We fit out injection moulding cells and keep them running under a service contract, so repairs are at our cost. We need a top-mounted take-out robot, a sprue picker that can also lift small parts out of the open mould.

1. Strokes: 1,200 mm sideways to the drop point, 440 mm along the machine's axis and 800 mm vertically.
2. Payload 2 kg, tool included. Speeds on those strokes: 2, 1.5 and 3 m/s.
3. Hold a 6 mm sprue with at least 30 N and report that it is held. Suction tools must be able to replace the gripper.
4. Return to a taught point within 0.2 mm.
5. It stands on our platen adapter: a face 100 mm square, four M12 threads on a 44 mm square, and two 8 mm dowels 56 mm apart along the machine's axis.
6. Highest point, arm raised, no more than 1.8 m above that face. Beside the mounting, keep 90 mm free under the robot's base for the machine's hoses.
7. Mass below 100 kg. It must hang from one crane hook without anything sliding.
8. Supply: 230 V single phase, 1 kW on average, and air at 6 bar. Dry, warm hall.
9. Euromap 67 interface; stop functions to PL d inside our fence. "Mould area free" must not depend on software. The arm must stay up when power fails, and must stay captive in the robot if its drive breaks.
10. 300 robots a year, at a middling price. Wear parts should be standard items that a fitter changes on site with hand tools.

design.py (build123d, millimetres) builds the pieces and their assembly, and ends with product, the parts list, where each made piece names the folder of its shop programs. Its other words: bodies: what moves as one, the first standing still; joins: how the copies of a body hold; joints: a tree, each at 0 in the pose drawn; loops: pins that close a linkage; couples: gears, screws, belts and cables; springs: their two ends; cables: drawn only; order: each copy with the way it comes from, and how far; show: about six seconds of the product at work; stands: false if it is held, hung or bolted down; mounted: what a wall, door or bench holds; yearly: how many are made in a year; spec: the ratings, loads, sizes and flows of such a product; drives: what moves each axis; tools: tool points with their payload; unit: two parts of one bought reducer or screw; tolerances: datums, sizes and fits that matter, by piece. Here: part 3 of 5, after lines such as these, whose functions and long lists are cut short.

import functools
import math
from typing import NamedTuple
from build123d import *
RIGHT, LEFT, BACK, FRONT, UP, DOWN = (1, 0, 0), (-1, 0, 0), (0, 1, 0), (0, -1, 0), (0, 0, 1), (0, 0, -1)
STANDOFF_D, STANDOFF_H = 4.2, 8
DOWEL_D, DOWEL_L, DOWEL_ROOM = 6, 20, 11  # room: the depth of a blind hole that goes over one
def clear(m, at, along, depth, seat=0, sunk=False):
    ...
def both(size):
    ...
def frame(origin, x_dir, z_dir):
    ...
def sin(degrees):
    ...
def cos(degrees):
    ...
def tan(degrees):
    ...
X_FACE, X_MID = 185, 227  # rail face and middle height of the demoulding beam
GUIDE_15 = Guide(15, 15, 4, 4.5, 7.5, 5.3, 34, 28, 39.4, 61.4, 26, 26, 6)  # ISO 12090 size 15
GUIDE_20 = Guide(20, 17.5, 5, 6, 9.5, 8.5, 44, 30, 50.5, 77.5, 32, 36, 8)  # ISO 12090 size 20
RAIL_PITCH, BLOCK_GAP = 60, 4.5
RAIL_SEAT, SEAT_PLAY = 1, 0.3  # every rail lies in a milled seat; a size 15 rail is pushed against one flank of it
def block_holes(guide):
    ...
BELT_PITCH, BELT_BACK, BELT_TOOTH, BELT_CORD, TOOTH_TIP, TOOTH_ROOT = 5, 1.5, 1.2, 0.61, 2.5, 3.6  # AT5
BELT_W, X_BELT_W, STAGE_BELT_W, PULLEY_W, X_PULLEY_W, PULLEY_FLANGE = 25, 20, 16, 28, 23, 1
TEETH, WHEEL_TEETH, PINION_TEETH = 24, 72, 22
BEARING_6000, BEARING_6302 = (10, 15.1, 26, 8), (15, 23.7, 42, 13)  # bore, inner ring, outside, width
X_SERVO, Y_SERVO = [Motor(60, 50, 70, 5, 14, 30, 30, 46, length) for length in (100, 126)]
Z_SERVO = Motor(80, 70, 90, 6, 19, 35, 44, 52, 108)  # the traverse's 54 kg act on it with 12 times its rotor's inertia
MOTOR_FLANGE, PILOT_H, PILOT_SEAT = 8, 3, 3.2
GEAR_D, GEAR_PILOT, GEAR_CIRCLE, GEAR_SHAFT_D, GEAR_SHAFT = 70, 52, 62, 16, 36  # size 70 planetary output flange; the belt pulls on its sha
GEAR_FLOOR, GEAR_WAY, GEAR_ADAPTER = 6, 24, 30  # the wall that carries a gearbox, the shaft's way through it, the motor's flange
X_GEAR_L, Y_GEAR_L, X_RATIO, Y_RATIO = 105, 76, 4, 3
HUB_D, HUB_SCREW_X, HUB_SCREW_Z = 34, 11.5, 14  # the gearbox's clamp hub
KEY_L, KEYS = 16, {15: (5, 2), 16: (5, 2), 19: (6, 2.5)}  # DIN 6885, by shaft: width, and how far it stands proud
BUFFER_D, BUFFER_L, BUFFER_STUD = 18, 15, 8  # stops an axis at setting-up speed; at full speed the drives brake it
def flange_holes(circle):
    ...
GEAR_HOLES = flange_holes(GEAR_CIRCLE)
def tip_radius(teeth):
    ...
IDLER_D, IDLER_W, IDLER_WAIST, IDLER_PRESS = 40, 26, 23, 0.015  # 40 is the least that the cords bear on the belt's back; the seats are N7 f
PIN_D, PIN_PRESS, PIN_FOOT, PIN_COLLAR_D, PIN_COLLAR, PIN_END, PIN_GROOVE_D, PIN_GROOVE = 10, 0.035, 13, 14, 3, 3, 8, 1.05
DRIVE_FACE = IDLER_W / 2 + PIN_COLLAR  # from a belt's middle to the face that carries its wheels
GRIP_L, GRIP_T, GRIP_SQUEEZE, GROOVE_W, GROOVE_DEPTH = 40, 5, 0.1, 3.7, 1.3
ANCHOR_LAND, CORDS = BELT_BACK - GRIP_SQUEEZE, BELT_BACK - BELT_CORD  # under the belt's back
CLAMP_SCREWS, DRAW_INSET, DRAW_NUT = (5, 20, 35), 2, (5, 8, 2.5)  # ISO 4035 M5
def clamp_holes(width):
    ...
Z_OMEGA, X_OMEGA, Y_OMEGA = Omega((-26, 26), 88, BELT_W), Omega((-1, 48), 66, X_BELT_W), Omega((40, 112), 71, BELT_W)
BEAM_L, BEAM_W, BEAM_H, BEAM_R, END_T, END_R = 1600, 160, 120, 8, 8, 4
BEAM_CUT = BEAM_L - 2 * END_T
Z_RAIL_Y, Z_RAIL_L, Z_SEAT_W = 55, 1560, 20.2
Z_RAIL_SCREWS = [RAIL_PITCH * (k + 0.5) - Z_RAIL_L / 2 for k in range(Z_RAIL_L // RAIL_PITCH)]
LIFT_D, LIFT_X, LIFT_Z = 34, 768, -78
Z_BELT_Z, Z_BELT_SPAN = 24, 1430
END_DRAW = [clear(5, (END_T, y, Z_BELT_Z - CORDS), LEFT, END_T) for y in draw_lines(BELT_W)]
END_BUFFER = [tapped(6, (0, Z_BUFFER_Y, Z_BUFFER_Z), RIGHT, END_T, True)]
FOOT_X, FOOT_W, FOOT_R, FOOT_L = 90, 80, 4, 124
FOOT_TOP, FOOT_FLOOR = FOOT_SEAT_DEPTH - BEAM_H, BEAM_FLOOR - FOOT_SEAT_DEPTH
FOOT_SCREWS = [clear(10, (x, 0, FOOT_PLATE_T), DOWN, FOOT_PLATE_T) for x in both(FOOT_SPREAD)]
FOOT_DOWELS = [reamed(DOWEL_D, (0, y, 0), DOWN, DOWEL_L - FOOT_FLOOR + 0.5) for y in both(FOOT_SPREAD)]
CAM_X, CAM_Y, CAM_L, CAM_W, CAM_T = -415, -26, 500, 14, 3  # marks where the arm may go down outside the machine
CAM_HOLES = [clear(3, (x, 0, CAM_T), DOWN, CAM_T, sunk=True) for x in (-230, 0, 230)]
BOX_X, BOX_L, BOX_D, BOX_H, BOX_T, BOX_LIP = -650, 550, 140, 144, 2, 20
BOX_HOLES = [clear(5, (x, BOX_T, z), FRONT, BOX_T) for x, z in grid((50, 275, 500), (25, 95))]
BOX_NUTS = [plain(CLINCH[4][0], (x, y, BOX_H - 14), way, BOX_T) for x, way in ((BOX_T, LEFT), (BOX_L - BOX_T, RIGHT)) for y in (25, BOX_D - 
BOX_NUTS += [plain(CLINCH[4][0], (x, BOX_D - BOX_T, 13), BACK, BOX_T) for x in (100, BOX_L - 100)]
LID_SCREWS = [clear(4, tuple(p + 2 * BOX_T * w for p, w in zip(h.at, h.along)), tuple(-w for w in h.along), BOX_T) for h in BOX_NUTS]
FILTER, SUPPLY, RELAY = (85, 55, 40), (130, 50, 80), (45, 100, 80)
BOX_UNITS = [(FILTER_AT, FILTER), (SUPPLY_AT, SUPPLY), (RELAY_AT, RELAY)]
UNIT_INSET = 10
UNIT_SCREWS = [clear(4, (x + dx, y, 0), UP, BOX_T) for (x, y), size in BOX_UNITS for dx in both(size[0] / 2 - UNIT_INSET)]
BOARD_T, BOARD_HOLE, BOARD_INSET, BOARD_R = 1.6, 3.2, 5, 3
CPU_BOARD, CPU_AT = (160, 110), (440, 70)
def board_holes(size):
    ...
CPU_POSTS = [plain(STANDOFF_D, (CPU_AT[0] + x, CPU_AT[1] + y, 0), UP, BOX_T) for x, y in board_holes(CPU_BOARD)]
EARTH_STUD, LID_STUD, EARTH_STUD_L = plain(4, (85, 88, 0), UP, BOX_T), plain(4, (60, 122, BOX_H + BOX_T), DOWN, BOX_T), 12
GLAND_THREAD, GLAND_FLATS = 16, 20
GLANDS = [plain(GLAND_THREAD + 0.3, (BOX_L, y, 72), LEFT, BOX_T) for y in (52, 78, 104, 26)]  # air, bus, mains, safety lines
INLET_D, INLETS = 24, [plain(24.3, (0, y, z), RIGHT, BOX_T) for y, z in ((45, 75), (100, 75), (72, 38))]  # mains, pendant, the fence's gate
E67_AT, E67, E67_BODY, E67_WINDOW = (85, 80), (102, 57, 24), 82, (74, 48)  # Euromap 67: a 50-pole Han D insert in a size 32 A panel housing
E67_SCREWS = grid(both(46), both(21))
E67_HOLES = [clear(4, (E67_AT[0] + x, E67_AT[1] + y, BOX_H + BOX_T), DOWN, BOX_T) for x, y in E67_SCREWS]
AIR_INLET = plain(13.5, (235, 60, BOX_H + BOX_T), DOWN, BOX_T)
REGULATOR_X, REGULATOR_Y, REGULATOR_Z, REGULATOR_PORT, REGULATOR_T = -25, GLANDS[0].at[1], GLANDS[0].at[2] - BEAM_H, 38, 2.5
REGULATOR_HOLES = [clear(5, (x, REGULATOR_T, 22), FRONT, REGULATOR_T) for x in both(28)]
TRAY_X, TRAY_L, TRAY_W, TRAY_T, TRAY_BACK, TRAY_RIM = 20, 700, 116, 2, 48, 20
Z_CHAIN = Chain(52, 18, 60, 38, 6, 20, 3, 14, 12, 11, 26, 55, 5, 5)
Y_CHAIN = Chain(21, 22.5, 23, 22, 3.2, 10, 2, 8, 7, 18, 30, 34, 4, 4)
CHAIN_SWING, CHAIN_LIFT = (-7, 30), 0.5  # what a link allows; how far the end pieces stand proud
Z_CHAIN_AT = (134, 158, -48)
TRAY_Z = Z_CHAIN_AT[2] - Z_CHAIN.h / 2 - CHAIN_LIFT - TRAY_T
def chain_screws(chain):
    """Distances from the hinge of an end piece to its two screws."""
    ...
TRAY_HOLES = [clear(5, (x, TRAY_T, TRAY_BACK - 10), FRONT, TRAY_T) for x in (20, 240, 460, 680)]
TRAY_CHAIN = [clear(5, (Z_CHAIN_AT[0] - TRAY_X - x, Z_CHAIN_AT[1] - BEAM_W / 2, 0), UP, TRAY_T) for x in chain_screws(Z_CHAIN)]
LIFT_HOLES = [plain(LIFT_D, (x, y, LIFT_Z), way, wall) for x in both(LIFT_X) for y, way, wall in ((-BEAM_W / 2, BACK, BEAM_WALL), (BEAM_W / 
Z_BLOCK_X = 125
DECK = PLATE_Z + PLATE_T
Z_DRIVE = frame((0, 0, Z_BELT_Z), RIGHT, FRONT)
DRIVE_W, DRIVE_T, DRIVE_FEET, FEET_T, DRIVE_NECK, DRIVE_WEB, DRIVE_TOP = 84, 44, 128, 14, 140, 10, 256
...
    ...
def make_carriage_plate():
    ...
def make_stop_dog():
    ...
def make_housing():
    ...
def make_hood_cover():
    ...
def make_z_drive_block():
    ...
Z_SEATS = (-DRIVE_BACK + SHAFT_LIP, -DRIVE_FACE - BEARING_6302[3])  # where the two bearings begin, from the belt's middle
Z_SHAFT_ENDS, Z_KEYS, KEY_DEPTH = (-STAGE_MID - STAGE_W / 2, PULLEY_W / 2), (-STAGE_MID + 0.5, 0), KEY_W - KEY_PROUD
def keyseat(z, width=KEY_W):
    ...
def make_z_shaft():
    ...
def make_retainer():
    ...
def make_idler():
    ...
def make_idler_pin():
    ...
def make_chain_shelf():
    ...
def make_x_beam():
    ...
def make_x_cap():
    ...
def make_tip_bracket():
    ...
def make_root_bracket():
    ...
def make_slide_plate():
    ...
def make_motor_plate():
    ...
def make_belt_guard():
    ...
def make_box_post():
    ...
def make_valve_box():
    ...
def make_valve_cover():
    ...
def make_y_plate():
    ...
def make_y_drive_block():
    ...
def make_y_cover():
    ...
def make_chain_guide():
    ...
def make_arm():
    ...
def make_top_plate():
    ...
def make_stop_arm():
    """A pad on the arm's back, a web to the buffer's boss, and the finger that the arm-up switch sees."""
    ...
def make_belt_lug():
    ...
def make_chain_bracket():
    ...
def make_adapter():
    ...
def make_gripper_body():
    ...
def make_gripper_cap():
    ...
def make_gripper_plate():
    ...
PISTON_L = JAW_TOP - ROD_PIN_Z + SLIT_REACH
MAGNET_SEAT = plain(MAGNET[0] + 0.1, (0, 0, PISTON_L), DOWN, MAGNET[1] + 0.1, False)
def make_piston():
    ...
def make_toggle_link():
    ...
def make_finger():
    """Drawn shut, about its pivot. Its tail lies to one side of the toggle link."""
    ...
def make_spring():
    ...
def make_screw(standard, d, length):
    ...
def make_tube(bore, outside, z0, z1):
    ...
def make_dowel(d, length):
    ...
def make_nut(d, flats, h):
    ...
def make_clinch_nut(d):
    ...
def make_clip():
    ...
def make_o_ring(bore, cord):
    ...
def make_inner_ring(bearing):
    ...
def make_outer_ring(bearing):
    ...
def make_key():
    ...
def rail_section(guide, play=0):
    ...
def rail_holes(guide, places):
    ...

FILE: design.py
def make_rail(guide, start, length, places):
    with BuildPart() as rail:
        prism(rail_section(guide), "x", start, start + length)
        drill(rail_holes(guide, places))
    return rail.part


def make_block(guide):
    """Steel body, end caps with wipers, and a grease nipple."""
    half, end, nipple = guide.block_w / 2, guide.length / 2, (guide.h + guide.height) / 2 - 0.5
    with BuildPart() as block:
        prism(rectangle(-half, half, BLOCK_GAP, guide.height, 1), "x", -guide.body / 2, guide.body / 2)
        prism(rectangle(0.7 - half, half - 0.7, BLOCK_GAP + 0.3, guide.height - 1, 3), "x", -end, end)
        rod(6.5, (end, 0, nipple), RIGHT, 3)
        rod(4.5, (end, 0, nipple), RIGHT, 7)
        prism(rail_section(guide, 0.04), "x", -FAR, FAR, CUT)
        for x, y in block_holes(guide):
            rod(guide.screw, (x, y, guide.height), DOWN, guide.thread, CUT)
    return block.part


def make_belt(span, width):
    """The straight run between its two clamps, back at y = 0."""
    root, tip = -BELT_BACK, -BELT_BACK - BELT_TOOTH
    middles = [BELT_PITCH * (k + 0.5) - GRIP_L for k in range((span + 2 * GRIP_L) // BELT_PITCH)]
    teeth = [corner for x in middles for corner in ((x - TOOTH_ROOT / 2, root), (x - TOOTH_TIP / 2, tip), (x + TOOTH_TIP / 2, tip), (x + TOOTH_ROOT / 2, root))]
    with BuildPart() as belt:
        prism(outline((-GRIP_L, 0), (-GRIP_L, root), *teeth, (span + GRIP_L, root), (span + GRIP_L, 0)), "z", -width / 2, width / 2)
    return belt.part


def make_belt_loop(omega):
    """The length of the same belt that is lifted round idlers and pulley."""
    with BuildPart() as loop:
        with BuildSketch():
            with BuildLine():
                ends = []
                for depth in (0, BELT_BACK):
                    first, second = [(u, IDLER_D / 2, IDLER_D / 2 + depth) for u in omega.idlers]
                    pulley = (0, omega.pulley, depth - BELT_BACK - tip_radius(TEETH))
                    wrap([first, pulley, second], (0, tangent(first, pulley), tangent(pulley, second), 0))
                    ends.append((on_wheel(first, 0), on_wheel(second, 0)))
                for a, b in zip(*ends):
                    Line(a, b)
            make_face()
            add(rectangle(omega.idlers[0] + 7, omega.idlers[1] - 7, 0, BELT_BACK))
            add(rectangle(-FAR, FAR, -10, 0.05), mode=CUT)
        extrude(amount=omega.width / 2, both=True)
    return loop.part


def make_stage_belt():
    with BuildPart() as belt:
        for grow, mode in ((BELT_BACK, Mode.ADD), (0, CUT)):
            wheel, pinion = (0, 0, tip_radius(WHEEL_TEETH) + grow), (0, STAGE_CENTRES, tip_radius(PINION_TEETH) + grow)
            out, back = tangent(wheel, pinion), tangent(pinion, wheel)
            with BuildSketch(mode=Mode.PRIVATE) as side:
                with BuildLine():
                    wrap([wheel, pinion], (back, out, back))
                    Line(on_wheel(pinion, back), on_wheel(wheel, back))
                make_face()
            prism(side.sketch, "z", -STAGE_BELT_W / 2, STAGE_BELT_W / 2, mode)
    return belt.part


def make_pulley(teeth, bore, width, flanges=True):
    """AT5 pulley with a keyway toward y and a set screw toward x."""
    tip, step, (key, proud) = tip_radius(teeth), 360 / teeth, KEYS[bore]
    rim = [(r * cos(step * (k + f)), r * sin(step * (k + f))) for k in range(teeth) for r, f in ((tip, -0.36), (tip - 1.3, -0.26), (tip - 1.3, 0.26), (tip, 0.36))]
    with BuildPart() as pulley:
        prism(outline(*rim), "z", -width / 2, width / 2)
        for z in (-width / 2, width / 2 - PULLEY_FLANGE) if flanges else ():
            rod(2 * tip + 5, (0, 0, z), UP, PULLEY_FLANGE)
        for z in (-width / 2, width / 2 - 6) if teeth > 40 else ():
            add(make_tube(2 * bore, 2 * tip - 14, z, z + 6), mode=CUT)
        rod(bore, (0, 0, -width), UP, 2 * width, CUT)
        slab(-key / 2, key / 2, 0, bore / 2 + proud + 0.3, -width, width, CUT)
        rod(4, (0, 0, 0), RIGHT, tip + 1, CUT)
    return pulley.part


MOTOR_PLUG, POWER_PLUG, ENCODER_PLUG = (16, 14, 18), (12, -25), (-10, 14)  # across and along: from the flange, from the rear


def motor_plugs(servo):
    y = (servo.w + MOTOR_PLUG[1]) / 2
    return [(POWER_PLUG[0], y, POWER_PLUG[1]), (ENCODER_PLUG[0], y, ENCODER_PLUG[1] - servo.length)]


def motor_holes(servo):
    return [clear(servo.screw, (u, v, -MOTOR_FLANGE), UP, MOTOR_FLANGE) for u, v in flange_holes(servo.circle)]


def make_motor(servo):
    """Flange, stator, encoder cap, and the two plugs."""
    half, length, (w, t, h) = servo.w / 2, servo.length, MOTOR_PLUG
    with BuildPart() as motor:
        prism(rectangle(-half, half, -half, half, 4), "z", 26 - length, -MOTOR_FLANGE)
        prism(rectangle(1 - half, half - 1, 1 - half, half - 1, 6), "z", -length, 26 - length)
        for u, v in flange_holes(servo.circle):
            prism(rectangle(*sorted((0.77 * u, 2 * u)), *sorted((0.77 * v, 2 * v)), 5), "z", -length, -MOTOR_FLANGE, CUT)
        prism(rectangle(-half, half, -half, half, 3), "z", -MOTOR_FLANGE, 0)
        rod(servo.pilot - 0.02, (0, 0, 0), UP, PILOT_H)
        for x, y, z in motor_plugs(servo):
            prism(rectangle(x - w / 2, x + w / 2, y - t / 2 - 2, y + t / 2, 2), "z", z - h / 2, z + h / 2)
        rod(servo.shaft_d + 0.06, (0, 0, PILOT_H), DOWN, length - PILOT_H, CUT)
        rod(servo.rotor_d + 1, (0, 0, -15.8), DOWN, servo.rotor_l + 0.4, CUT)
        rod(37, (0, 0, 12 - length), UP, 4, CUT)
        drill(motor_holes(servo))
    return motor.part


def shaft_key(d, z):
    width, proud = KEYS[d]
    prism(keyseat(z, width), "y", 0, d / 2 + proud)


def make_rotor(servo, key_z=None):
    with BuildPart() as rotor:
        rod(servo.shaft_d, (0, 0, servo.shaft), DOWN, servo.shaft + servo.length - 8)
        rod(servo.rotor_d, (0, 0, -16), DOWN, servo.rotor_l)
        rod(36, (0, 0, 13 - servo.length), UP, 2)
        if key_z:
            shaft_key(servo.shaft_d, key_z)
    return rotor.part


def make_gearbox(length, servo):
    with BuildPart() as box:
        rod(GEAR_D, (0, 0, 0), DOWN, length - GEAR_ADAPTER)
        rod(GEAR_PILOT - 0.02, (0, 0, 0), UP, PILOT_H)
        prism(centred((servo.w, servo.w), 3), "z", -length, GEAR_ADAPTER - length)
        rod(servo.pilot, (0, 0, -length), UP, PILOT_SEAT, CUT)
        rod(HUB_D + 0.1, (0, 0, -length), UP, 34.2, CUT)
        rod(8, (HUB_SCREW_X, 0, HUB_SCREW_Z - length), BACK, servo.w, CUT)
        rod(GEAR_SHAFT_D + 0.06, (0, 0, PILOT_H), DOWN, length, CUT)
        rod(45, (0, 0, -13.8), DOWN, 20.4, CUT)
        for u, v in GEAR_HOLES:
            rod(5, (u, v, 0), DOWN, 9, CUT)
        for u, v in flange_holes(servo.circle):
            rod(servo.screw, (u, v, -length), UP, 11, CUT)
    return box.part


def hub_screw(length):
    return clear(4, (HUB_SCREW_X, HUB_D / 2, HUB_SCREW_Z - length), FRONT, HUB_D / 2, seat=HUB_D / 2 - 3)


def make_gear_input(length, servo):
    """Clamp hub for the motor's shaft, with the sun wheel."""
    with BuildPart() as sun:
        rod(HUB_D, (0, 0, 4 - length), UP, 30)
        rod(12, (0, 0, 4 - length), UP, length - 27)
        rod(servo.shaft_d, (0, 0, -length), UP, servo.shaft + 0.5, CUT)
        slab(0, HUB_D, -0.5, 0.5, -length, 26 - length, CUT)
        rod(4, (HUB_SCREW_X, 0, HUB_SCREW_Z - length), FRONT, HUB_D, CUT)
        drill([hub_screw(length)])
    return sun.part


def make_gear_output():
    """Planet carrier with the keyed shaft."""
    with BuildPart() as carrier:
        rod(GEAR_SHAFT_D, (0, 0, GEAR_SHAFT), DOWN, GEAR_SHAFT + 14)
        rod(44, (0, 0, -14), DOWN, 20)
        rod(13, (0, 0, -34), UP, 12, CUT)
        shaft_key(GEAR_SHAFT_D, DRIVE_FACE + GEAR_FLOOR)
    return carrier.part


def make_buffer():
    r = BUFFER_D / 2
    with BuildPart() as buffer:
        turned((0, -BUFFER_STUD), (3, -BUFFER_STUD), (3, 0), (r, 0), (r, BUFFER_L, 2.5), (0, BUFFER_L))
    return buffer.part


def chain_sides(chain, start, end, pin_at, eye_at):
    """Two side plates. The inner half of a joint carries the pin, the outer half the eye; the ends are relieved for the swing."""
    top, outer, middle, inner = chain.h / 2, chain.w / 2, (chain.w - chain.wall) / 2, chain.w / 2 - chain.wall
    relief = lambda x, way: [(x + way * (0.1 + top * tan(CHAIN_SWING[1] / 2)), top), (x + way * 0.1, 0), (x + way * (0.1 + top * tan(-CHAIN_SWING[0] / 2)), -top)]
    left = relief(start, 1) if pin_at is not None else [(start, top), (start, -top)]
    right = relief(end, -1) if eye_at is not None else [(end, top), (end, -top)]
    for way in (-1, 1):
        prism(outline(*left, *right[::-1]), "z", *sorted((way * inner, way * outer)))
        for x, own, other in ((pin_at, (inner, middle - 0.05), (middle - 0.05, outer)), (eye_at, (middle + 0.05, outer), (inner, middle + 0.05))):
            if x is not None:
                rod(2 * chain.disc + 0.3, (x, 0, way * other[0]), (0, 0, way), other[1] - other[0], CUT)
                rod(2 * chain.disc, (x, 0, way * own[0]), (0, 0, way), own[1] - own[0])
        if pin_at is not None:
            rod(chain.pin, (pin_at, 0, way * inner), (0, 0, way), chain.wall)
        if eye_at is not None:
            rod(chain.pin + 0.2, (eye_at, 0, way * inner), (0, 0, way), chain.wall, CUT)


def make_chain_link(chain):
    inner = chain.w / 2 - chain.wall
    with BuildPart() as link:
        chain_sides(chain, 0, chain.pitch, 0, chain.pitch)
        for way in (-1, 1):
            slab((chain.pitch - chain.bar) / 2, (chain.pitch + chain.bar) / 2, way * chain.h / 2, way * (chain.h / 2 - chain.bar_t), -inner, inner)
    return link.part


def make_chain_end(chain, way):
    """way: -1 for the fixed end, 1 for the moving one."""
    top = chain.h / 2 + CHAIN_LIFT
    with BuildPart() as end:
        chain_sides(chain, *((0, chain.end, 0, None) if way > 0 else (-chain.end, 0, None, 0)))
        for side in (-1, 1):
            slab(way * (chain_screws(chain)[0] - chain.screw), way * chain.end, side * top, side * (chain.h / 2 - chain.floor), -chain.w / 2, chain.w / 2)
        for x in chain_screws(chain):
            rod(chain.screw, (way * x, -top, 0), BACK, 2 * top, CUT)
    return end.part


PLUG = (12, 12, 8)


def make_unit(size, plugs, tabs=0, side_plugs=()):
    """An enclosed device on z = 0 with its plugs on top: two M4 threads underneath, or two tabs."""
    (l, w, h), (a, b, rise) = size, PLUG
    with BuildPart() as unit:
        prism(rectangle(-l / 2, l / 2, -w / 2, w / 2, 2), "z", 0, h)
        for x, y in plugs:
            slab(x - a / 2, x + a / 2, y - b / 2, y + b / 2, h, h + rise)
        for y, z in side_plugs:
            slab(l / 2, l / 2 + rise, y - a / 2, y + a / 2, z - b / 2, z + b / 2)
        if tabs:
            slab(-tabs - 6, tabs + 6, -9, 9, 0, 2)
            drill([clear(4, (x, 0, 2), DOWN, 2) for x in both(tabs)])
        for x in () if tabs else both(l / 2 - UNIT_INSET):
            rod(4, (x, 0, 0), UP, 9, CUT)
    return unit.part


def make_regulator():
    """Bracket, body with a push-in fitting at each side, knob, bowl and drain."""
    middle = (0, REGULATOR_Y, 0)
    with BuildPart() as regulator:
        prism(rectangle(-36, 36, -12, 30, 4), "y", 0, REGULATOR_T)
        slab(-16, 16, 0, REGULATOR_Y, 12, 12 + REGULATOR_T)
        prism(rectangle(-20, 20, REGULATOR_Y - 20, REGULATOR_Y + 20, 4), "z", -18, 12)
        rod(14, (-REGULATOR_PORT, REGULATOR_Y, 0), RIGHT, 2 * REGULATOR_PORT)
        for d, way, length in ((29, UP, 58), (36, DOWN, 78), (10, DOWN, 90)):
            rod(d, middle, way, length)
        drill(REGULATOR_HOLES)
    return regulator.part


def make_fitting(thread, shank, flats, body, height, bore):
    """A panel fitting: threaded shank, hexagon, and a round body."""
    with BuildPart() as fitting:
        rod(thread, (0, 0, 0), DOWN, shank)
        hexagon(flats, 0, min(5, height / 2))
        turned((0, 0), (body / 2, 0), (body / 2, height, body / 8), (0, height))
        rod(bore, (0, 0, -shank), UP, shank + height, CUT)
    return fitting.part


def make_hose_fitting():
    r, shank = FITTING_D / 2, 17
    with BuildPart() as fitting:
        turned((HOSE_BORE / 2, -shank), (HOSE_THREAD / 2, -shank), (HOSE_THREAD / 2, 0), (r, 0), (r, 9), (r - 2, 10), (r - 2, 33), (r + 1, 35), (r + 1, 42), (r - 2, FITTING_H),
               (HOSE_D / 2 + 0.5, FITTING_H), (HOSE_D / 2 + 0.5, 20), (HOSE_BORE / 2, 20))
    return fitting.part


def make_e67_socket():
    (l, w, h), (window_l, window_w) = E67, E67_WINDOW
    with BuildPart() as socket:
        prism(rectangle(-l / 2, l / 2, -w / 2, w / 2, 5), "z", 0, 8)
        prism(centred((E67_BODY, w), 4), "z", 8, h)
        prism(rectangle(1 - window_l / 2, window_l / 2 - 1, 1 - window_w / 2, window_w / 2 - 1, 2), "z", -12, 0)
        for x in both(30):
            rod(9, (x, 0, h), UP, 4)
        for x, y in E67_SCREWS:
            rod(4, (x, y, 0), UP, 8, CUT)
    return socket.part


def make_grommet(hole, wall, lip=1.2, skin=1):
    bore, neck = hole / 2 - skin, hole / 2
    with BuildPart() as grommet:
        turned((bore, -wall - lip), (neck + lip, -wall - lip), (neck + lip, -wall), (neck, -wall), (neck, 0), (neck + lip, 0), (neck + lip, lip), (bore, lip))
    return grommet.part


def make_hole_plug(d):
    r = d / 2
    with BuildPart() as plug:
        turned((0, 0.8), (r + 1, 0.8), (r + 1, 0), (r + 0.2, 0), (r + 0.2, -7), (r - 0.5, -8), (r - 1.2, -8), (r - 1.2, -0.6), (0, -0.6))
    return plug.part


def make_knob():
    with BuildPart() as knob:
        turned((0, -14), (3, -14), (3, 0), (8, 0), (8, 4), (18, 4), (18, 11, 3), (0, 12))
    return knob.part


def make_stud(d, length):
    with BuildPart() as stud:
        rod(d, (0, 0, 0), UP, length)
    return stud.part


def make_spacer():
    with BuildPart() as spacer:
        hexagon(17, 0, STOP_POST_H)
        rod(8, (0, 0, 0), DOWN, 12)
    return spacer.part


def make_small_box(size, holes):
    """A small cased device, screwed through its thickness; its back is at y = 0."""
    (w, t, h) = size
    with BuildPart() as box:
        prism(rectangle(-w / 2, w / 2, -h / 2, h / 2, 2), "y", 0, t)
        drill(holes)
    return box.part


# ================================================================ where things sit
def seats(place, holes):
    """A screw's place in each hole: under its head, the shank along the hole."""
    return [place * Location(Plane(Vector(h.at) + Vector(h.along) * h.seat, z_dir=-Vector(h.along))) for h in holes]


def dowels(place, holes, proud=DOWEL_L / 2):
    return [seat * Pos(0, 0, proud - DOWEL_L) for seat in seats(place, holes)]


def studs(place, holes):
    """Things that stand in a hole, flush with its mouth."""
    return [place * Location(Plane(h.at, z_dir=h.along)) for h in holes]


def behind(place, thickness):
    return place * Pos(0, 0, -thickness) * Rot(180, 0, 0)


END_PLATES = [BEAM * Rot(0, 0, turn) * Pos(BEAM_CUT / 2, 0, 0) for turn in (0, 180)]
CONTROL_BOX, TRAY, ZONE_CAM = BEAM * Pos(BOX_X, BEAM_W / 2, -BEAM_H), BEAM * Pos(TRAY_X, BEAM_W / 2, TRAY_Z), BEAM * Pos(CAM_X, CAM_Y, 0)
FOOT = BEAM * Pos(FOOT_X, 0, FOOT_TOP)
FOOT_CLAMP = FOOT * Pos(0, 0, FOOT_FLOOR)
CPU = CONTROL_BOX * Pos(*CPU_AT, STANDOFF_H)
FILTER_PLACE, SUPPLY_PLACE, RELAY_PLACE = [CONTROL_BOX * Pos(*at, BOX_T) for at, _ in BOX_UNITS]
REGULATOR = BEAM * Pos(REGULATOR_X, BEAM_W / 2, REGULATOR_Z)
EARTH_STUDS = studs(CONTROL_BOX, [EARTH_STUD, LID_STUD])
E67_PLACE = CONTROL_BOX * Pos(*E67_AT, BOX_H + BOX_T)
Z_RAILS = [BEAM * Pos(0, y, -RAIL_SEAT) for y in both(Z_RAIL_Y)]
Z_BLOCKS = [Z_CARRIAGE * Pos(x, y, -RAIL_SEAT) * Rot(0, 0, 180 * (x < 0)) for y in both(Z_RAIL_Y) for x in both(Z_BLOCK_X)]
X_RAILS = [X_BEAM * frame((-RAIL_SEAT, X_TIP, z), BACK, RIGHT) for z in both(X_RAIL_Z)]
X_BLOCKS = [X_CARRIAGE * frame((-GUIDE_15.height, y, z), (0, y, 0), RIGHT) for y in (X_BLOCK_Y, -X_BLOCK_Y) for z in both(X_RAIL_Z)]
X_CAPS = [X_BEAM * Pos(0, X_TIP, 0), X_BEAM * Pos(0, X_ROOT, 0) * Rot(180, 0, 0)]
Y_RAIL = ARM * frame((RAIL_SEAT - ARM_W / 2, 0, Y_RAIL_FOOT), UP, LEFT)
Y_BLOCKS = [X_CARRIAGE * frame((Y_FACE + GUIDE_15.height, Y_RAIL_Y, z), (0, 0, z), LEFT) for z in Y_BLOCK_Z]

DRIVES = {"Z": (Z_CARRIAGE * Z_DRIVE, Z_OMEGA), "X": (X_CARRIAGE * X_DRIVE, X_OMEGA), "Y": (X_CARRIAGE * Y_DRIVE, Y_OMEGA)}
IDLERS = [place * Pos(u, IDLER_D / 2, 0) for place, omega in DRIVES.values() for u in omega.idlers]
IDLER_BEARINGS = [idler * Pos(0, 0, z) for idler in IDLERS for z in (-IDLER_W / 2, IDLER_W / 2 - BEARING_6000[3])]
Z_PULLEY, X_PULLEY, Y_PULLEY = [place * Pos(0, omega.pulley, 0) for place, omega in DRIVES.values()]
Z_WHEEL, Z_PINION = Z_PULLEY * Pos(0, 0, -STAGE_MID), Z_PULLEY * Pos(0, STAGE_CENTRES, -STAGE_MID)
X_GEAR, Y_GEAR = [pulley * Pos(0, 0, -DRIVE_FACE - GEAR_FLOOR) for pulley in (X_PULLEY, Y_PULLEY)]
X_GEARBOX = X_GEAR * Rot(0, 0, 90)  # the hole for its hub's screw looks forward, where a key has room
Z_MOTOR = Z_PULLEY * Pos(0, STAGE_CENTRES, DRIVE_WEB - DRIVE_BACK) * Rot(0, 180, 0)
X_MOTOR, Y_MOTOR = X_GEARBOX * Pos(0, 0, -X_GEAR_L), Y_GEAR * Pos(0, 0, -Y_GEAR_L) * Rot(0, 0, -90)
MOTOR_NUTS = [Z_CARRIAGE * frame((x, DRIVE_BACK - NUT_SLOT_DEPTH, z), UP, BACK) for x, z in Z_MOTOR_SCREWS]
RETAINER_PLACE = Z_PULLEY * Pos(0, 0, -DRIVE_FACE)
Z_BELT = BEAM * frame((-Z_BELT_SPAN / 2, 0, Z_BELT_Z), RIGHT, FRONT)
X_BELT = X_BEAM * frame((X_BELT_X, X_BELT_START, X_BELT_Z), BACK, DOWN)
Y_BELT = ARM * frame((0, Y_BELT_Y, Y_BELT_FOOT + Y_BELT_SPAN), DOWN, RIGHT)
Z_ANCHORS, X_ANCHORS, Y_ANCHORS = [[belt * Rot(0, 180, 0), belt * Pos(span, 0, 0)] for belt, span in ((Z_BELT, Z_BELT_SPAN), (X_BELT, X_BELT_SPAN), (Y_BELT, Y_BELT_SPAN))]
TOP_PLATE, STOP_ARM, BELT_LUG = ARM * Pos(0, 0, ARM_L), ARM * Pos(0, ARM_T / 2, STOP_Z), ARM * Pos(0, ARM_T / 2, BELT_LUG_Z)
DRAW_WALLS = [*[(plate, END_DRAW) for plate in END_PLATES], (X_BEAM * TIP_BRACKET, TIP_DRAW), (X_BEAM * ROOT_BRACKET, ROOT_DRAW), (TOP_PLATE, TOP_DRAW)]
DRAW_NUTS = [behind(seat, holes[0].depth) for place, holes in DRAW_WALLS for seat in seats(place, holes)]

SERVOS = [Z_CARRIAGE * frame((WALL_X, y, X_MID), UP, RIGHT) for y in SERVO_Y]  # X, Y and Z
BRAKE_RESISTOR = Z_CARRIAGE * frame((WALL_X, *RESISTOR_AT), BACK, RIGHT)
SAFETY_TERMINAL = Z_CARRIAGE * frame((WALL_X, *TERMINAL_AT), BACK, RIGHT)
HOOD_KNOB, HOOD_WASHER = seats(Z_CARRIAGE, COVER_SCREWS)
SHELF = Z_CARRIAGE * Pos(0, HOOD_BACK, SHELF_TOP)
VALVE_BOX = X_CARRIAGE * Pos(MOTOR_PLATE_LEFT, 0, 0)
VALVE_PLACE, VENTURI_PLACE = [VALVE_BOX * frame((-VALVE_T, *at), UP, LEFT) for at in (VALVES_AT, VENTURI_AT)]
IO = VALVE_BOX * frame((IO_AT[0], VALVE_Y[1] - STANDOFF_H, IO_AT[1]), RIGHT, FRONT)
HOSE_ENDS = [Z_CARRIAGE * Pos(HOSE_X, HOOD_MID, HOOD_TOP), VALVE_BOX * ROOF_HOSE]
POST = X_CARRIAGE * Pos(MOTOR_PLATE_LEFT, POST_Y, MOTOR_PLATE_TOP)
GUIDE = X_CARRIAGE * Pos(GUIDE_X, -SLIDE_HALF, 0)
JUNCTION_PLACE = X_CARRIAGE * Pos(Y_PLATE_MID, -SLIDE_HALF, JUNCTION_Z) * Rot(0, 0, 180)
JUNCTION_HOLES = [clear(4, (0, JUNCTION[1], z), FRONT, JUNCTION[1], seat=4) for z in both(JUNCTION_SCREW)]
SWITCHES = [Z_CARRIAGE * Pos(*SWITCH_AT, CAM_T + SWITCH_GAP), X_CARRIAGE * frame((ARM_X + STOP_FINGER[0] - SWITCH_GAP, *UP_SWITCH_AT), UP, LEFT)]
SWITCH_NUTS = [Z_CARRIAGE * Pos(*SWITCH_AT, DECK), X_CARRIAGE * frame((SLIDE_T, *UP_SWITCH_AT), BACK, LEFT)]
DUCT, ADAPTER = ARM * Pos(ARM_W / 2, 0, 0), ARM * Pos(0, ADAPTER_Y, 0)
JAW_CAP, JAW_PLATE = GRIPPER * Pos(0, 0, JAW_TOP), GRIPPER * Pos(0, -CHAMBER_T / 2, 0)
FINGERS = [GRIPPER * Rot(0, 0, turn) * Pos(-PIVOT_X, 0, 0) * Rot(0, JAW_ANGLE, 0) for turn in (0, 180)]
LINKS = [GRIPPER * Rot(0, 0, turn) * Pos(-LINK_X, 0, ROD_PIN_Z) * Rot(0, LINK_OPEN, 0) for turn in (0, 180)]
LINK_PINS = [*[link * frame((0, LINK_PIN[1] / 2, 0), UP, FRONT) for link in LINKS], *[finger * frame((TAIL_AT[0], LINK_PIN[1] / 2, TAIL_AT[1]), UP, FRONT) for finger in FINGERS]]
SPRUE_SWITCH = GRIPPER * Pos(0, JAW_T / 2, JAW_SWITCH_Z)
BUFFERS = [
    *[seat for plate in END_PLATES for seat in seats(plate, END_BUFFER)], *seats(X_BEAM * TIP_BRACKET, TIP_BUFFER),
    *seats(X_CARRIAGE, SLIDE_BUFFER), *seats(TOP_PLATE, TOP_BUFFER), *seats(STOP_ARM, STOP_BUFFER),
]

DOWELS = [
    *dowels(Z_CARRIAGE, PLATE_DOWELS), *dowels(X_BEAM, X_ROOT_DOWELS), *dowels(X_CARRIAGE, [*SLIDE_DOWELS, *Y_BLOCK_DOWELS]),
    *dowels(FOOT, FOOT_DOWELS, FOOT_FLOOR - 0.5), *dowels(STOP_ARM, STOP_DOWELS, DOWEL_L - STOP_T), *dowels(BELT_LUG, BELT_LUG_DOWELS, DOWEL_L - STOP_T),
    *dowels(X_BEAM, X_DECK_DOWELS),
]
PANEL_FITTINGS = {  # thread, shank, flats, body, height, bore; their places
    "Cable gland": ((GLAND_THREAD, 8, GLAND_FLATS, 19, 22, 10), seats(CONTROL_BOX, GLANDS)),
    "Panel socket": ((INLET_D, 16, 30, 28, 20, 10), seats(CONTROL_BOX, INLETS)),
    "Air inlet": ((13.16, 14, 17, 14, 20, 8), seats(CONTROL_BOX, [AIR_INLET])),
}
AIR_INLET_PLACE = seats(CONTROL_BOX, [AIR_INLET])[0]
AIR_FITTING = (5, 4, 8, 8, 14, 2.5)
FILTER_PLUGS, SUPPLY_PLUGS = [(-25, 0), (25, -14), (25, 14), (0, 14)], [(-50, 0), (50, -12), (50, 12)]
RELAY_PLUGS = [(-12, -40), (12, 40), (-12, 14), (-12, 40), (-12, -14), (12, 0), (12, -40), (12, 20)]
SERVO_SIZE, SERVO_PLUGS, SERVO_SIDE_PLUGS = (SERVO[2], SERVO[1], SERVO[0]), [(35, -9), (35, 9), (12, -9), (12, 9), (-15, -9), (-15, 9), (-38, -9), (-38, 9)], [(11, 60), (-11, 42)]
RESISTOR_SIZE = (RESISTOR[1], RESISTOR[2], RESISTOR[0])
TERMINAL_PLUGS = [(36, 0), (12, 0), (-36, 0), (-12, 0)]  # from the chain, to the modules, zone switch, arm-up switch
VALVE_PLUGS, VENTURI_PLUGS = [(16, 8), (16, -8), (0, 8), (-16, -8), (-16, 8)], [(16, 0), (0, 0), (-16, 0)]
CPU_PLUGS = {"supply": (-60, 44), "from machine": (-32, -36), "to machine": (40, -47), "pendant": (-12, 46), "stop": (-68, -36), "bus": (62, 26)}  # connectors on the boards
IO_PLUGS = {"bus": (-14, 33), "valves": (-16, -32), "vacuum": (6, -32), "sprue": (31, -14), "arm up": (31, 8)}


def clamp_screws(anchors, width):
    return [seat for anchor in anchors for seat in seats(anchor, clamp_holes(width))]


def set_screws(*pulleys):
    return [pulley * frame((bore / 2 + 5, 0, 0), UP, RIGHT) for pulley, bore in pulleys]


def board_screws(place, size):
    return [place * Pos(x, y, BOARD_T) for x, y in board_holes(size)]


CAP, BUTTON, SUNK, SET, HEX = "ISO4762", "ISO7380", "ISO10642", "ISO4026", "ISO4017"
SCREWS = {  # standard, diameter, length, body, places; class 10.9 or better, set with thread locker
    "Z rail screw": (CAP, 5, 16, "base", [seat for rail in Z_RAILS for seat in seats(rail, rail_holes(GUIDE_20, Z_RAIL_SCREWS))]),
    "Cam screw": (SUNK, 3, 8, "base", seats(ZONE_CAM, CAM_HOLES)),
    "Foot screw": (CAP, 10, 35, "base", seats(FOOT_CLAMP, FOOT_SCREWS)),
    "Z clamp screw": (CAP, 3, 12, "base", clamp_screws(Z_ANCHORS, BELT_W)),
    "Z draw screw": (HEX, 5, 40, "base", [seat for plate in END_PLATES for seat in seats(plate, END_DRAW)]),  # threaded up to the head, for its nut
    "Box screw": (CAP, 5, 10, "base", seats(CONTROL_BOX, BOX_HOLES)),
    "Unit screw": (BUTTON, 4, 8, "base", seats(CONTROL_BOX, UNIT_SCREWS)),
    "Processor screw": (CAP, 3, 6, "base", board_screws(CPU, CPU_BOARD)),
    "Socket screw": (CAP, 4, 8, "base", [behind(seat, BOX_T) for seat in seats(CONTROL_BOX, E67_HOLES)]),
    "Lid screw": (BUTTON, 4, 8, "base", seats(CONTROL_BOX, LID_SCREWS)),
    "Regulator screw": (CAP, 5, 10, "base", seats(REGULATOR, REGULATOR_HOLES)),
    "Tray screw": (CAP, 5, 10, "base", seats(TRAY, TRAY_HOLES)),
    "Tray chain screw": (BUTTON, 5, 8, "base", seats(TRAY, TRAY_CHAIN)),
    "Z block screw": (CAP, 5, 16, "z carriage", seats(Z_CARRIAGE, PLATE_BLOCK_HOLES)),
    "Dog screw": (CAP, 5, 16, "z carriage", seats(Z_CARRIAGE, PLATE_DOG_HOLES)),
    "Retainer screw": (BUTTON, 4, 8, "z carriage", seats(RETAINER_PLACE, RETAINER_HOLES)),
    "Z motor screw": (CAP, 6, 20, "z carriage", seats(Z_MOTOR, motor_holes(Z_SERVO))),
    "Z drive bolt": (CAP, 6, 25, "z carriage", seats(Z_CARRIAGE, DRIVE_BOLTS)),
    "Housing bolt": (CAP, 8, 25, "z carriage", seats(Z_CARRIAGE, HOUSING_BOLTS)),
    "Root bolt": (CAP, 8, 25, "z carriage", seats(Z_CARRIAGE, ROOT_BOLTS)),
    "Servo screw": (CAP, 4, 12, "z carriage", [seat * Pos(0, 0, 2) for seat in seats(Z_CARRIAGE, WALL_HOLES)]),
    "Shelf screw": (CAP, 5, 10, "z carriage", seats(SHELF, SHELF_HOLES)),
    "Shelf chain screw": (BUTTON, 5, 8, "z carriage", seats(SHELF, SHELF_CHAIN)),
    "Earth screw": (BUTTON, 5, 8, "z carriage", seats(Z_CARRIAGE, EARTH_HOLE)),
    "Hood screw": (BUTTON, 6, 16, "z carriage", [HOOD_WASHER * Pos(0, 0, WASHER[3])]),
    "Cap screw": (SUNK, 4, 12, "z carriage", seats(X_BEAM, CAP_SCREWS)),
    "X rail screw": (CAP, 4, 20, "z carriage", [seat for rail in X_RAILS for seat in seats(rail, rail_holes(GUIDE_15, X_RAIL_SCREWS))]),
    "Bracket screw": (CAP, 5, 25, "z carriage", [*seats(X_BEAM * TIP_BRACKET, TIP_SCREWS), *seats(X_BEAM * ROOT_BRACKET, ROOT_SCREWS)]),
    "X clamp screw": (CAP, 3, 12, "z carriage", clamp_screws(X_ANCHORS, X_BELT_W)),
    "X draw screw": (CAP, 5, 25, "z carriage", seats(X_BEAM * TIP_BRACKET, TIP_DRAW)),
    "Root draw screw": (CAP, 5, 30, "z carriage", seats(X_BEAM * ROOT_BRACKET, ROOT_DRAW)),
    "Z set screw": (SET, 4, 5, "z pulley", set_screws((Z_PULLEY, Z_SHAFT_D), (Z_WHEEL, Z_SHAFT_D))),
    "Pinion set screw": (SET, 4, 5, "z rotor", set_screws((Z_PINION, Z_SERVO.shaft_d))),
    "X set screw": (SET, 4, 5, "x pulley", set_screws((X_PULLEY, GEAR_SHAFT_D))),
    "Y set screw": (SET, 4, 5, "y pulley", set_screws((Y_PULLEY, GEAR_SHAFT_D))),
    "X hub screw": (CAP, 4, 12, "x rotor", seats(X_GEARBOX, [hub_screw(X_GEAR_L)])),
    "Y hub screw": (CAP, 4, 12, "y rotor", seats(Y_GEAR, [hub_screw(Y_GEAR_L)])),
    "X block screw": (CAP, 4, 20, "x carriage", seats(X_CARRIAGE, SLIDE_BLOCK_HOLES)),
    "Motor plate bolt": (CAP, 6, 20, "x carriage", seats(X_CARRIAGE, MOTOR_PLATE_BOLTS)),
    "X gear screw": (SUNK, 5, 12, "x carriage", seats(X_CARRIAGE, X_GEAR_SCREWS)),
    "X motor screw": (CAP, 5, 16, "x carriage", seats(X_MOTOR, motor_holes(X_SERVO))),
    "Guard screw": (CAP, 5, 25, "x carriage", seats(X_CARRIAGE, GUARD_SCREWS)),
    "Post bolt": (SUNK, 6, 25, "x carriage", seats(X_CARRIAGE, POST_BOLT)),
    "Post screw": (CAP, 5, 22, "x carriage", seats(POST, POST_SCREWS)),
    "Valve box screw": (CAP, 5, 10, "x carriage", seats(VALVE_BOX, VALVE_FOOT)),
    "Valve screw": (BUTTON, 4, 8, "x carriage", seats(VALVE_BOX, VALVE_UNIT_SCREWS)),
    "Card screw": (CAP, 3, 6, "x carriage", board_screws(IO, IO_BOARD)),
    "Valve cover screw": (BUTTON, 4, 8, "x carriage", seats(VALVE_BOX, VALVE_COVER_SCREWS)),
    "Y block screw": (CAP, 4, 20, "x carriage", seats(X_CARRIAGE, Y_GUIDE_HOLES)),
    "Y plate bolt": (CAP, 6, 25, "x carriage", seats(X_CARRIAGE, Y_PLATE_BOLTS)),
    "Y gear screw": (SUNK, 5, 12, "x carriage", seats(X_CARRIAGE, Y_GEAR_SCREWS)),
    "Y motor screw": (CAP, 5, 16, "x carriage", seats(Y_MOTOR, motor_holes(Y_SERVO))),
    "Y drive bolt": (CAP, 6, 35, "x carriage", seats(X_CARRIAGE, Y_BLOCK_BOLTS)),
    "Y cover screw": (BUTTON, 4, 10, "x carriage", seats(X_CARRIAGE, Y_COVER_SCREWS)),
    "Guide screw": (BUTTON, 4, 8, "x carriage", seats(GUIDE, GUIDE_HOLES)),
    "Guide chain screw": (BUTTON, 4, 6, "x carriage", seats(GUIDE, GUIDE_CHAIN)),
    "Junction screw": (CAP, 4, 12, "x carriage", seats(JUNCTION_PLACE, JUNCTION_HOLES)),
    "Y rail screw": (CAP, 4, 16, "arm", seats(Y_RAIL, rail_holes(GUIDE_15, Y_RAIL_SCREWS))),
    "Top screw": (SUNK, 4, 20, "arm", seats(TOP_PLATE, TOP_SCREWS)),
    "Y clamp screw": (CAP, 3, 12, "arm", clamp_screws(Y_ANCHORS, BELT_W)),
    "Y draw screw": (CAP, 5, 25, "arm", seats(TOP_PLATE, TOP_DRAW)),
    "Heel screw": (CAP, 5, 40, "arm", seats(BELT_LUG, BELT_LUG_DRAW)),
    "Belt lug screw": (CAP, 5, 20, "arm", seats(BELT_LUG, BELT_LUG_SCREWS)),
    "Stop arm screw": (BUTTON, 5, 40, "arm", [sleeve * Pos(0, 0, STOP_SLEEVE[2]) for sleeve in seats(ARM, STOP_SCREWS)]),
    "Chain bracket screw": (CAP, 4, 30, "arm", seats(DUCT, DUCT_SCREWS)),
    "Arm chain screw": (BUTTON, 4, 8, "arm", seats(DUCT, DUCT_CHAIN)),
    "Adapter screw": (BUTTON, 5, 10, "arm", seats(ARM, ARM_ADAPTER)),
    "Gripper screw": (BUTTON, 5, 16, "arm", seats(ADAPTER, ADAPTER_SCREWS)),
    "Gripper cap screw": (CAP, 3, 14, "arm", seats(JAW_CAP, JAW_CAP_SCREWS)),
    "Gripper plate screw": (BUTTON, 3, 8, "arm", seats(JAW_PLATE, JAW_PLATE_SCREWS)),
    "Sprue switch screw": (CAP, 3, 12, "arm", seats(SPRUE_SWITCH, JAW_SWITCH_HOLES)),
}


def screws(name):
    standard, d, length, _, places = SCREWS[name]
    return [place * make_screw(standard, d, length) for place in places]


def chain_bends(chain, travel=0):
    """The angle at each hinge, from the fixed end, when the moving end has gone that far: the bend rolls along at half its speed."""
    first = chain.straight - 0.5 + travel / (2 * chain.pitch)
    return [chain.bend * max(0, min(1, k - first, first + 180 / chain.bend + 1 - k)) for k in range(1, chain.hinges + 1)]


def chain_places(place, chain):
    """Each link at its first hinge; the last place is the moving end's."""
    places = []
    for bend in chain_bends(chain):
        places.append((places[-1] * Pos(chain.pitch, 0, 0) if places else place) * Rot(0, 0, bend))
    return places


Z_CHAIN_FOOT, Y_CHAIN_FOOT = BEAM * frame(Z_CHAIN_AT, RIGHT, FRONT), X_CARRIAGE * frame(Y_CHAIN_AT, UP, BACK)
Z_LINKS, Y_LINKS = chain_places(Z_CHAIN_FOOT, Z_CHAIN), chain_places(Y_CHAIN_FOOT, Y_CHAIN)


def at_each(places, piece):
    return [place * piece for place in places]


if __name__ == "__main__":
    assembly = Compound(children=[
        BEAM * make_z_beam(),  # Z beam-1
        *at_each(END_PLATES, make_end_plate()),  # End plate
        FOOT * make_foot(),  # Foot-1
        FOOT_CLAMP * make_foot_plate(),  # Foot plate-1
        *at_each(seats(BEAM, LIFT_HOLES), make_hole_plug(LIFT_D)),  # Hole plug
        *at_each(Z_RAILS, make_rail(GUIDE_20, -Z_RAIL_L / 2, Z_RAIL_L, Z_RAIL_SCREWS)),  # Z rail
        *at_each(Z_BLOCKS, make_block(GUIDE_20)),  # Z block
        ZONE_CAM * make_zone_cam(),  # Zone cam-1
        *at_each(BUFFERS, make_buffer()),  # Buffer
        *at_each(DOWELS, make_dowel(DOWEL_D, DOWEL_L)),  # Dowel
        Z_BELT * make_belt(Z_BELT_SPAN, BELT_W),  # Z belt-1
        X_BELT * make_belt(X_BELT_SPAN, X_BELT_W),  # X belt-1
        Y_BELT * make_belt(Y_BELT_SPAN, BELT_W),  # Y belt-1
        DRIVES["Z"][0] * make_belt_loop(Z_OMEGA),  # Z belt loop-1
        DRIVES["X"][0] * make_belt_loop(X_OMEGA),  # X belt loop-1
        DRIVES["Y"][0] * make_belt_loop(Y_OMEGA),  # Y belt loop-1
        *at_each([*Z_ANCHORS, *Y_ANCHORS], make_belt_anchor()),  # Belt anchor
        *at_each([anchor * Pos(0, -ANCHOR_LAND, 0) for anchor in (*Z_ANCHORS, *Y_ANCHORS)], make_toothed_plate()),  # Toothed plate
        *at_each(X_ANCHORS, make_x_belt_anchor()),  # X belt anchor
        *at_each([anchor * Pos(0, -ANCHOR_LAND, 0) for anchor in X_ANCHORS], make_x_toothed_plate()),  # X toothed plate
        *at_each(DRAW_NUTS, make_nut(*DRAW_NUT)),  # Draw nut
        *at_each(IDLERS, make_idler()),  # Idler
        *at_each([idler * Pos(0, 0, -DRIVE_FACE) for idler in IDLERS], make_idler_pin()),  # Idler pin
        *at_each(IDLER_BEARINGS, make_inner_ring(BEARING_6000)),  # Idler inner ring
        *at_each(IDLER_BEARINGS, make_outer_ring(BEARING_6000)),  # Idler outer ring
        *at_each(IDLERS, make_tube(PIN_D + 0.2, PIN_COLLAR_D, *both(IDLER_W / 2 - BEARING_6000[3]))),  # Idler spacer
        *at_each([idler * Pos(0, 0, IDLER_W / 2 + 0.03) for idler in IDLERS], make_clip()),  # Idler clip
        CONTROL_BOX * make_control_box(),  # Control box-1
        CONTROL_BOX * make_control_lid(),  # Control lid-1
        *at_each([*seats(CONTROL_BOX, BOX_NUTS), *seats(VALVE_BOX, VALVE_NUTS_4)], make_clinch_nut(4)),  # Clinch nut M4
        *at_each(seats(VALVE_BOX, VALVE_NUTS_5), make_clinch_nut(5)),  # Clinch nut M5
        *at_each([*studs(CONTROL_BOX, CPU_POSTS), *studs(VALVE_BOX, IO_POSTS)], make_tube(3, STANDOFF_D, 0, STANDOFF_H)),  # Standoff
        *at_each(EARTH_STUDS, make_stud(4, EARTH_STUD_L)),  # Earth stud
        *at_each([stud * Pos(0, 0, BOX_T) for stud in EARTH_STUDS], make_nut(4, 7, 3.2)),  # Earth nut
        CPU * make_processor_board(),  # Processor board-1
        FILTER_PLACE * make_unit(FILTER, FILTER_PLUGS),  # Mains filter-1
        SUPPLY_PLACE * make_unit(SUPPLY, SUPPLY_PLUGS),  # Power supply-1
        RELAY_PLACE * make_unit(RELAY, RELAY_PLUGS),  # Safety relay-1
        REGULATOR * make_regulator(),  # Air regulator-1
        E67_PLACE * make_e67_socket(),  # Machine socket-1
        *at_each(PANEL_FITTINGS["Cable gland"][1], make_fitting(*PANEL_FITTINGS["Cable gland"][0])),  # Cable gland
        *at_each([behind(p, BOX_T) for p in PANEL_FITTINGS["Cable gland"][1]], make_nut(GLAND_THREAD, GLAND_FLATS, 4)),  # Cable gland nut
        *at_each(PANEL_FITTINGS["Panel socket"][1], make_fitting(*PANEL_FITTINGS["Panel socket"][0])),  # Panel socket
        *at_each([behind(p, BOX_T) for p in PANEL_FITTINGS["Panel socket"][1]], make_nut(INLET_D, 30, 4)),  # Panel socket nut
        *at_each(PANEL_FITTINGS["Air inlet"][1], make_fitting(*PANEL_FITTINGS["Air inlet"][0])),  # Air inlet
        *at_each([behind(p, BOX_T) for p in PANEL_FITTINGS["Air inlet"][1]], make_nut(PANEL_FITTINGS["Air inlet"][0][0], 17, 4)),  # Air inlet nut
        TRAY * make_chain_tray(),  # Chain tray-1
        Z_CHAIN_FOOT * make_chain_end(Z_CHAIN, -1),  # Z chain fixed end-1
        *at_each(Z_LINKS[:-1], make_chain_link(Z_CHAIN)),  # Z chain link
        Z_LINKS[-1] * make_chain_end(Z_CHAIN, 1),  # Z chain moving end-1
        Z_CARRIAGE * make_carriage_plate(),  # Carriage plate-1
        *at_each([Z_CARRIAGE * dog for dog in DOGS], make_stop_dog()),  # Stop dog
        Z_CARRIAGE * make_z_drive_block(),  # Z drive block-1
        Z_PULLEY * make_z_shaft(),  # Z shaft-1
        *at_each([Z_PULLEY * Pos(0, 0, z) for z in Z_SEATS], make_inner_ring(BEARING_6302)),  # Shaft inner ring
        *at_each([Z_PULLEY * Pos(0, 0, z) for z in Z_SEATS], make_outer_ring(BEARING_6302)),  # Shaft outer ring
        *at_each([Z_PULLEY * Pos(0, Z_SHAFT_D / 2 - KEY_DEPTH, z) for z in Z_KEYS], make_key()),  # Key
        RETAINER_PLACE * make_retainer(),  # Retainer-1
        Z_PULLEY * make_pulley(TEETH, Z_SHAFT_D, PULLEY_W),  # Z pulley-1
        Z_WHEEL * make_pulley(WHEEL_TEETH, Z_SHAFT_D, STAGE_W, False),  # Z wheel-1
        Z_PINION * make_pulley(PINION_TEETH, Z_SERVO.shaft_d, STAGE_W),  # Z pinion-1
        Z_WHEEL * make_stage_belt(),  # Stage belt-1
        Z_MOTOR * make_motor(Z_SERVO),  # Z motor-1
        Z_MOTOR * make_rotor(Z_SERVO, STAGE_MID - DRIVE_BACK + DRIVE_WEB),  # Z rotor-1
        *at_each(MOTOR_NUTS, make_nut(6, 10, 5.2)),  # Motor nut
        *at_each(SWITCHES, make_stud(8, SWITCH_L)),  # Proximity switch
        *at_each(SWITCH_NUTS, make_nut(8, 13, 4)),  # Switch nut
        Z_CARRIAGE * make_housing(),  # Housing-1
        Z_CARRIAGE * make_hood_cover(),  # Hood cover-1
        HOOD_KNOB * make_knob(),  # Hood knob-1
        HOOD_WASHER * make_tube(*WASHER),  # Hood washer-1
        *at_each(SERVOS, make_unit(SERVO_SIZE, SERVO_PLUGS, SERVO_TAB, SERVO_SIDE_PLUGS)),  # Servo module
        BRAKE_RESISTOR * make_unit(RESISTOR_SIZE, [(38, 0)], RESISTOR_TAB),  # Braking resistor-1

        SAFETY_TERMINAL * make_unit(TERMINAL, TERMINAL_PLUGS, TERMINAL_TAB),  # Safety terminal-1
        *at_each(seats(Z_CARRIAGE, ROOF_HOLES), make_hole_plug(ROOF_HOLE_D)),  # Roof plug
        Z_CARRIAGE * frame((PORT_AT[0], HOOD_BACK, PORT_AT[1]), UP, BACK) * make_grommet(PORT_D, HOOD_WALL, 2, 2),  # Hood grommet-1
        SHELF * make_chain_shelf(),  # Chain shelf-1
        *at_each(HOSE_ENDS, make_hose_fitting()),  # Hose fitting
        *at_each([behind(end, wall) for end, wall in zip(HOSE_ENDS, (HOOD_ROOF, VALVE_T))], make_nut(HOSE_THREAD, 60, 7)),  # Hose nut
        X_BEAM * make_x_beam(),  # X beam-1
        *at_each(X_CAPS, make_x_cap()),  # X cap
        *at_each(X_RAILS, make_rail(GUIDE_15, 0, X_RAIL_L, X_RAIL_SCREWS)),  # X rail
        *at_each(X_BLOCKS, make_block(GUIDE_15)),  # X block
        X_BEAM * TIP_BRACKET * make_tip_bracket(),  # Tip bracket-1
        X_BEAM * ROOT_BRACKET * make_root_bracket(),  # Root bracket-1
        X_CARRIAGE * make_slide_plate(),  # Slide plate-1
        X_CARRIAGE * make_motor_plate(),  # Motor plate-1
        X_CARRIAGE * Pos(0, MOTOR_PLATE_FRONT, SLIDE_TOP) * make_belt_guard(),  # Belt guard-1
        X_GEARBOX * make_gearbox(X_GEAR_L, X_SERVO),  # X gearbox-1
        X_GEARBOX * make_gear_input(X_GEAR_L, X_SERVO),  # X gear input-1
        X_GEAR * make_gear_output(),  # X gear output-1
        X_MOTOR * make_motor(X_SERVO),  # X motor-1
        X_MOTOR * make_rotor(X_SERVO),  # X rotor-1
        X_PULLEY * make_pulley(TEETH, GEAR_SHAFT_D, X_PULLEY_W),  # X pulley-1
        Y_PULLEY * make_pulley(TEETH, GEAR_SHAFT_D, PULLEY_W),  # Pulley-1
        POST * make_box_post(),  # Box post-1
        VALVE_BOX * make_valve_box(),  # Valve box-1
        VALVE_BOX * make_valve_cover(),  # Valve cover-1
        VALVE_BOX * frame((0, *WINDOW_AT), UP, RIGHT) * make_grommet(WINDOW_D, VALVE_T, 2, (WINDOW_D - GROMMET_BORE) / 2),  # Grommet-1
        VALVE_PLACE * make_unit(VALVES, VALVE_PLUGS),  # Valve block-1
        VENTURI_PLACE * make_unit(VENTURI, VENTURI_PLUGS),  # Venturi-1
        IO * make_io_board(),  # IO board-1
        X_CARRIAGE * make_y_plate(),  # Y plate-1
        *at_each(Y_BLOCKS, make_block(GUIDE_15)),  # Y block
        seats(X_CARRIAGE, STOP_POST)[0] * make_spacer(),  # Stop post-1
        JUNCTION_PLACE * make_small_box(JUNCTION, JUNCTION_HOLES),  # Junction box-1
        X_CARRIAGE * make_y_drive_block(),  # Y drive block-1
        Y_GEAR * make_gearbox(Y_GEAR_L, Y_SERVO),  # Y gearbox-1
        Y_GEAR * make_gear_input(Y_GEAR_L, Y_SERVO),  # Y gear input-1
        Y_GEAR * make_gear_output(),  # Y gear output-1
        Y_MOTOR * make_motor(Y_SERVO),  # Y motor-1
        Y_MOTOR * make_rotor(Y_SERVO),  # Y rotor-1
        X_CARRIAGE * make_y_cover(),  # Y cover-1
        GUIDE * make_chain_guide(),  # Chain guide-1
        Y_CHAIN_FOOT * make_chain_end(Y_CHAIN, -1),  # Y chain fixed end-1
        *at_each(Y_LINKS[:-1], make_chain_link(Y_CHAIN)),  # Y chain link
        Y_LINKS[-1] * make_chain_end(Y_CHAIN, 1),  # Y chain moving end-1
        ARM * make_arm(),  # Arm-1
        seats(ARM, ARM_PORTS)[0] * make_grommet(DUCT_PORT_D, ARM_SIDE),  # Arm grommet-1
        *at_each(seats(ARM, ARM_PORTS[1:]), make_grommet(LEAD_PORT_D, ARM_SIDE)),  # Lead grommet
        Y_RAIL * make_rail(GUIDE_15, 0, Y_RAIL_L, Y_RAIL_SCREWS),  # Y rail-1
        TOP_PLATE * make_top_plate(),  # Top plate-1
        STOP_ARM * make_stop_arm(),  # Stop arm-1
        BELT_LUG * make_belt_lug(),  # Belt lug-1
        *at_each(seats(ARM, STOP_SCREWS), make_tube(*STOP_SLEEVE[:2], 0, STOP_SLEEVE[2])),  # Stop sleeve
        DUCT * make_chain_bracket(),  # Chain bracket-1
        ADAPTER * make_adapter(),  # Adapter-1
        GRIPPER * make_gripper_body(),  # Gripper body-1
        JAW_CAP * make_gripper_cap(),  # Gripper cap-1
        JAW_CAP * Pos(0, 0, -CAP_SEAT[1] / 2) * make_o_ring(*CAP_RING),  # Cap ring-1
        *at_each(seats(JAW_CAP, AIR_PORTS), make_fitting(*AIR_FITTING)),  # Air fitting
        JAW_PLATE * make_gripper_plate(),  # Gripper plate-1
        JAW_CAP * Pos(0, 0, -PISTON_L) * make_piston(),  # Piston-1
        JAW_CAP * Pos(0, 0, -HEAD_H / 2) * make_o_ring(*PISTON_RING),  # Piston ring-1
        JAW_CAP * Pos(0, 0, -MAGNET_SEAT.depth) * make_stud(*MAGNET),  # Magnet-1
        *at_each(LINKS, make_toggle_link()),  # Toggle link
        *at_each(LINK_PINS, make_dowel(*LINK_PIN)),  # Link pin
        GRIPPER * Pos(0, 0, BORE_FLOOR) * make_spring(),  # Spring-1
        *at_each(FINGERS, make_finger()),  # Finger
        *at_each([GRIPPER * frame((x, -JAW_T / 2, 0), UP, BACK) for x in both(PIVOT_X)], make_dowel(PIVOT_D, JAW_T)),  # Pivot pin
        SPRUE_SWITCH * make_small_box(JAW_SWITCH, JAW_SWITCH_HOLES),  # Sprue switch-1
        *screws("Z rail screw"),  # Z rail screw
        *screws("Cam screw"),  # Cam screw
        *screws("Foot screw"),  # Foot screw
        *screws("Z clamp screw"),  # Z clamp screw
        *screws("Z draw screw"),  # Z draw screw
        *screws("Box screw"),  # Box screw
        *screws("Unit screw"),  # Unit screw
        *screws("Processor screw"),  # Processor screw
        *screws("Socket screw"),  # Socket screw
        *screws("Lid screw"),  # Lid screw
        *screws("Regulator screw"),  # Regulator screw
        *screws("Tray screw"),  # Tray screw
        *screws("Tray chain screw"),  # Tray chain screw
        *screws("Z block screw"),  # Z block screw
        *screws("Dog screw"),  # Dog screw
        *screws("Retainer screw"),  # Retainer screw
        *screws("Z motor screw"),  # Z motor screw
        *screws("Z drive bolt"),  # Z drive bolt
        *screws("Housing bolt"),  # Housing bolt
        *screws("Root bolt"),  # Root bolt
        *screws("Servo screw"),  # Servo screw
        *screws("Shelf screw"),  # Shelf screw
        *screws("Shelf chain screw"),  # Shelf chain screw
        *screws("Earth screw"),  # Earth screw
        *screws("Hood screw"),  # Hood screw
        *screws("Cap screw"),  # Cap screw
        *screws("X rail screw"),  # X rail screw
        *screws("Bracket screw"),  # Bracket screw
        *screws("X clamp screw"),  # X clamp screw
        *screws("X draw screw"),  # X draw screw
        *screws("Root draw screw"),  # Root draw screw
        *screws("Z set screw"),  # Z set screw
        *screws("Pinion set screw"),  # Pinion set screw
        *screws("X set screw"),  # X set screw
        *screws("Y set screw"),  # Y set screw
        *screws("X hub screw"),  # X hub screw
        *screws("Y hub screw"),  # Y hub screw
        *screws("X block screw"),  # X block screw
        *screws("Motor plate bolt"),  # Motor plate bolt
        *screws("X gear screw"),  # X gear screw
        *screws("X motor screw"),  # X motor screw
        *screws("Guard screw"),  # Guard screw
        *screws("Post bolt"),  # Post bolt
        *screws("Post screw"),  # Post screw
        *screws("Valve box screw"),  # Valve box screw
        *screws("Valve screw"),  # Valve screw
        *screws("Card screw"),  # Card screw
        *screws("Valve cover screw"),  # Valve cover screw
        *screws("Y block screw"),  # Y block screw
        *screws("Y plate bolt"),  # Y plate bolt
        *screws("Y gear screw"),  # Y gear screw
        *screws("Y motor screw"),  # Y motor screw
        *screws("Y drive bolt"),  # Y drive bolt
        *screws("Y cover screw"),  # Y cover screw
        *screws("Guide screw"),  # Guide screw
        *screws("Guide chain screw"),  # Guide chain screw
        *screws("Junction screw"),  # Junction screw
        *screws("Y rail screw"),  # Y rail screw
        *screws("Top screw"),  # Top screw
        *screws("Y clamp screw"),  # Y clamp screw
        *screws("Y draw screw"),  # Y draw screw
        *screws("Heel screw"),  # Heel screw
        *screws("Belt lug screw"),  # Belt lug screw
        *screws("Stop arm screw"),  # Stop arm screw
        *screws("Chain bracket screw"),  # Chain bracket screw
        *screws("Arm chain screw"),  # Arm chain screw
        *screws("Adapter screw"),  # Adapter screw
        *screws("Gripper screw"),  # Gripper screw
        *screws("Gripper cap screw"),  # Gripper cap screw
        *screws("Gripper plate screw"),  # Gripper plate screw
        *screws("Sprue switch screw"),  # Sprue switch screw
    ])
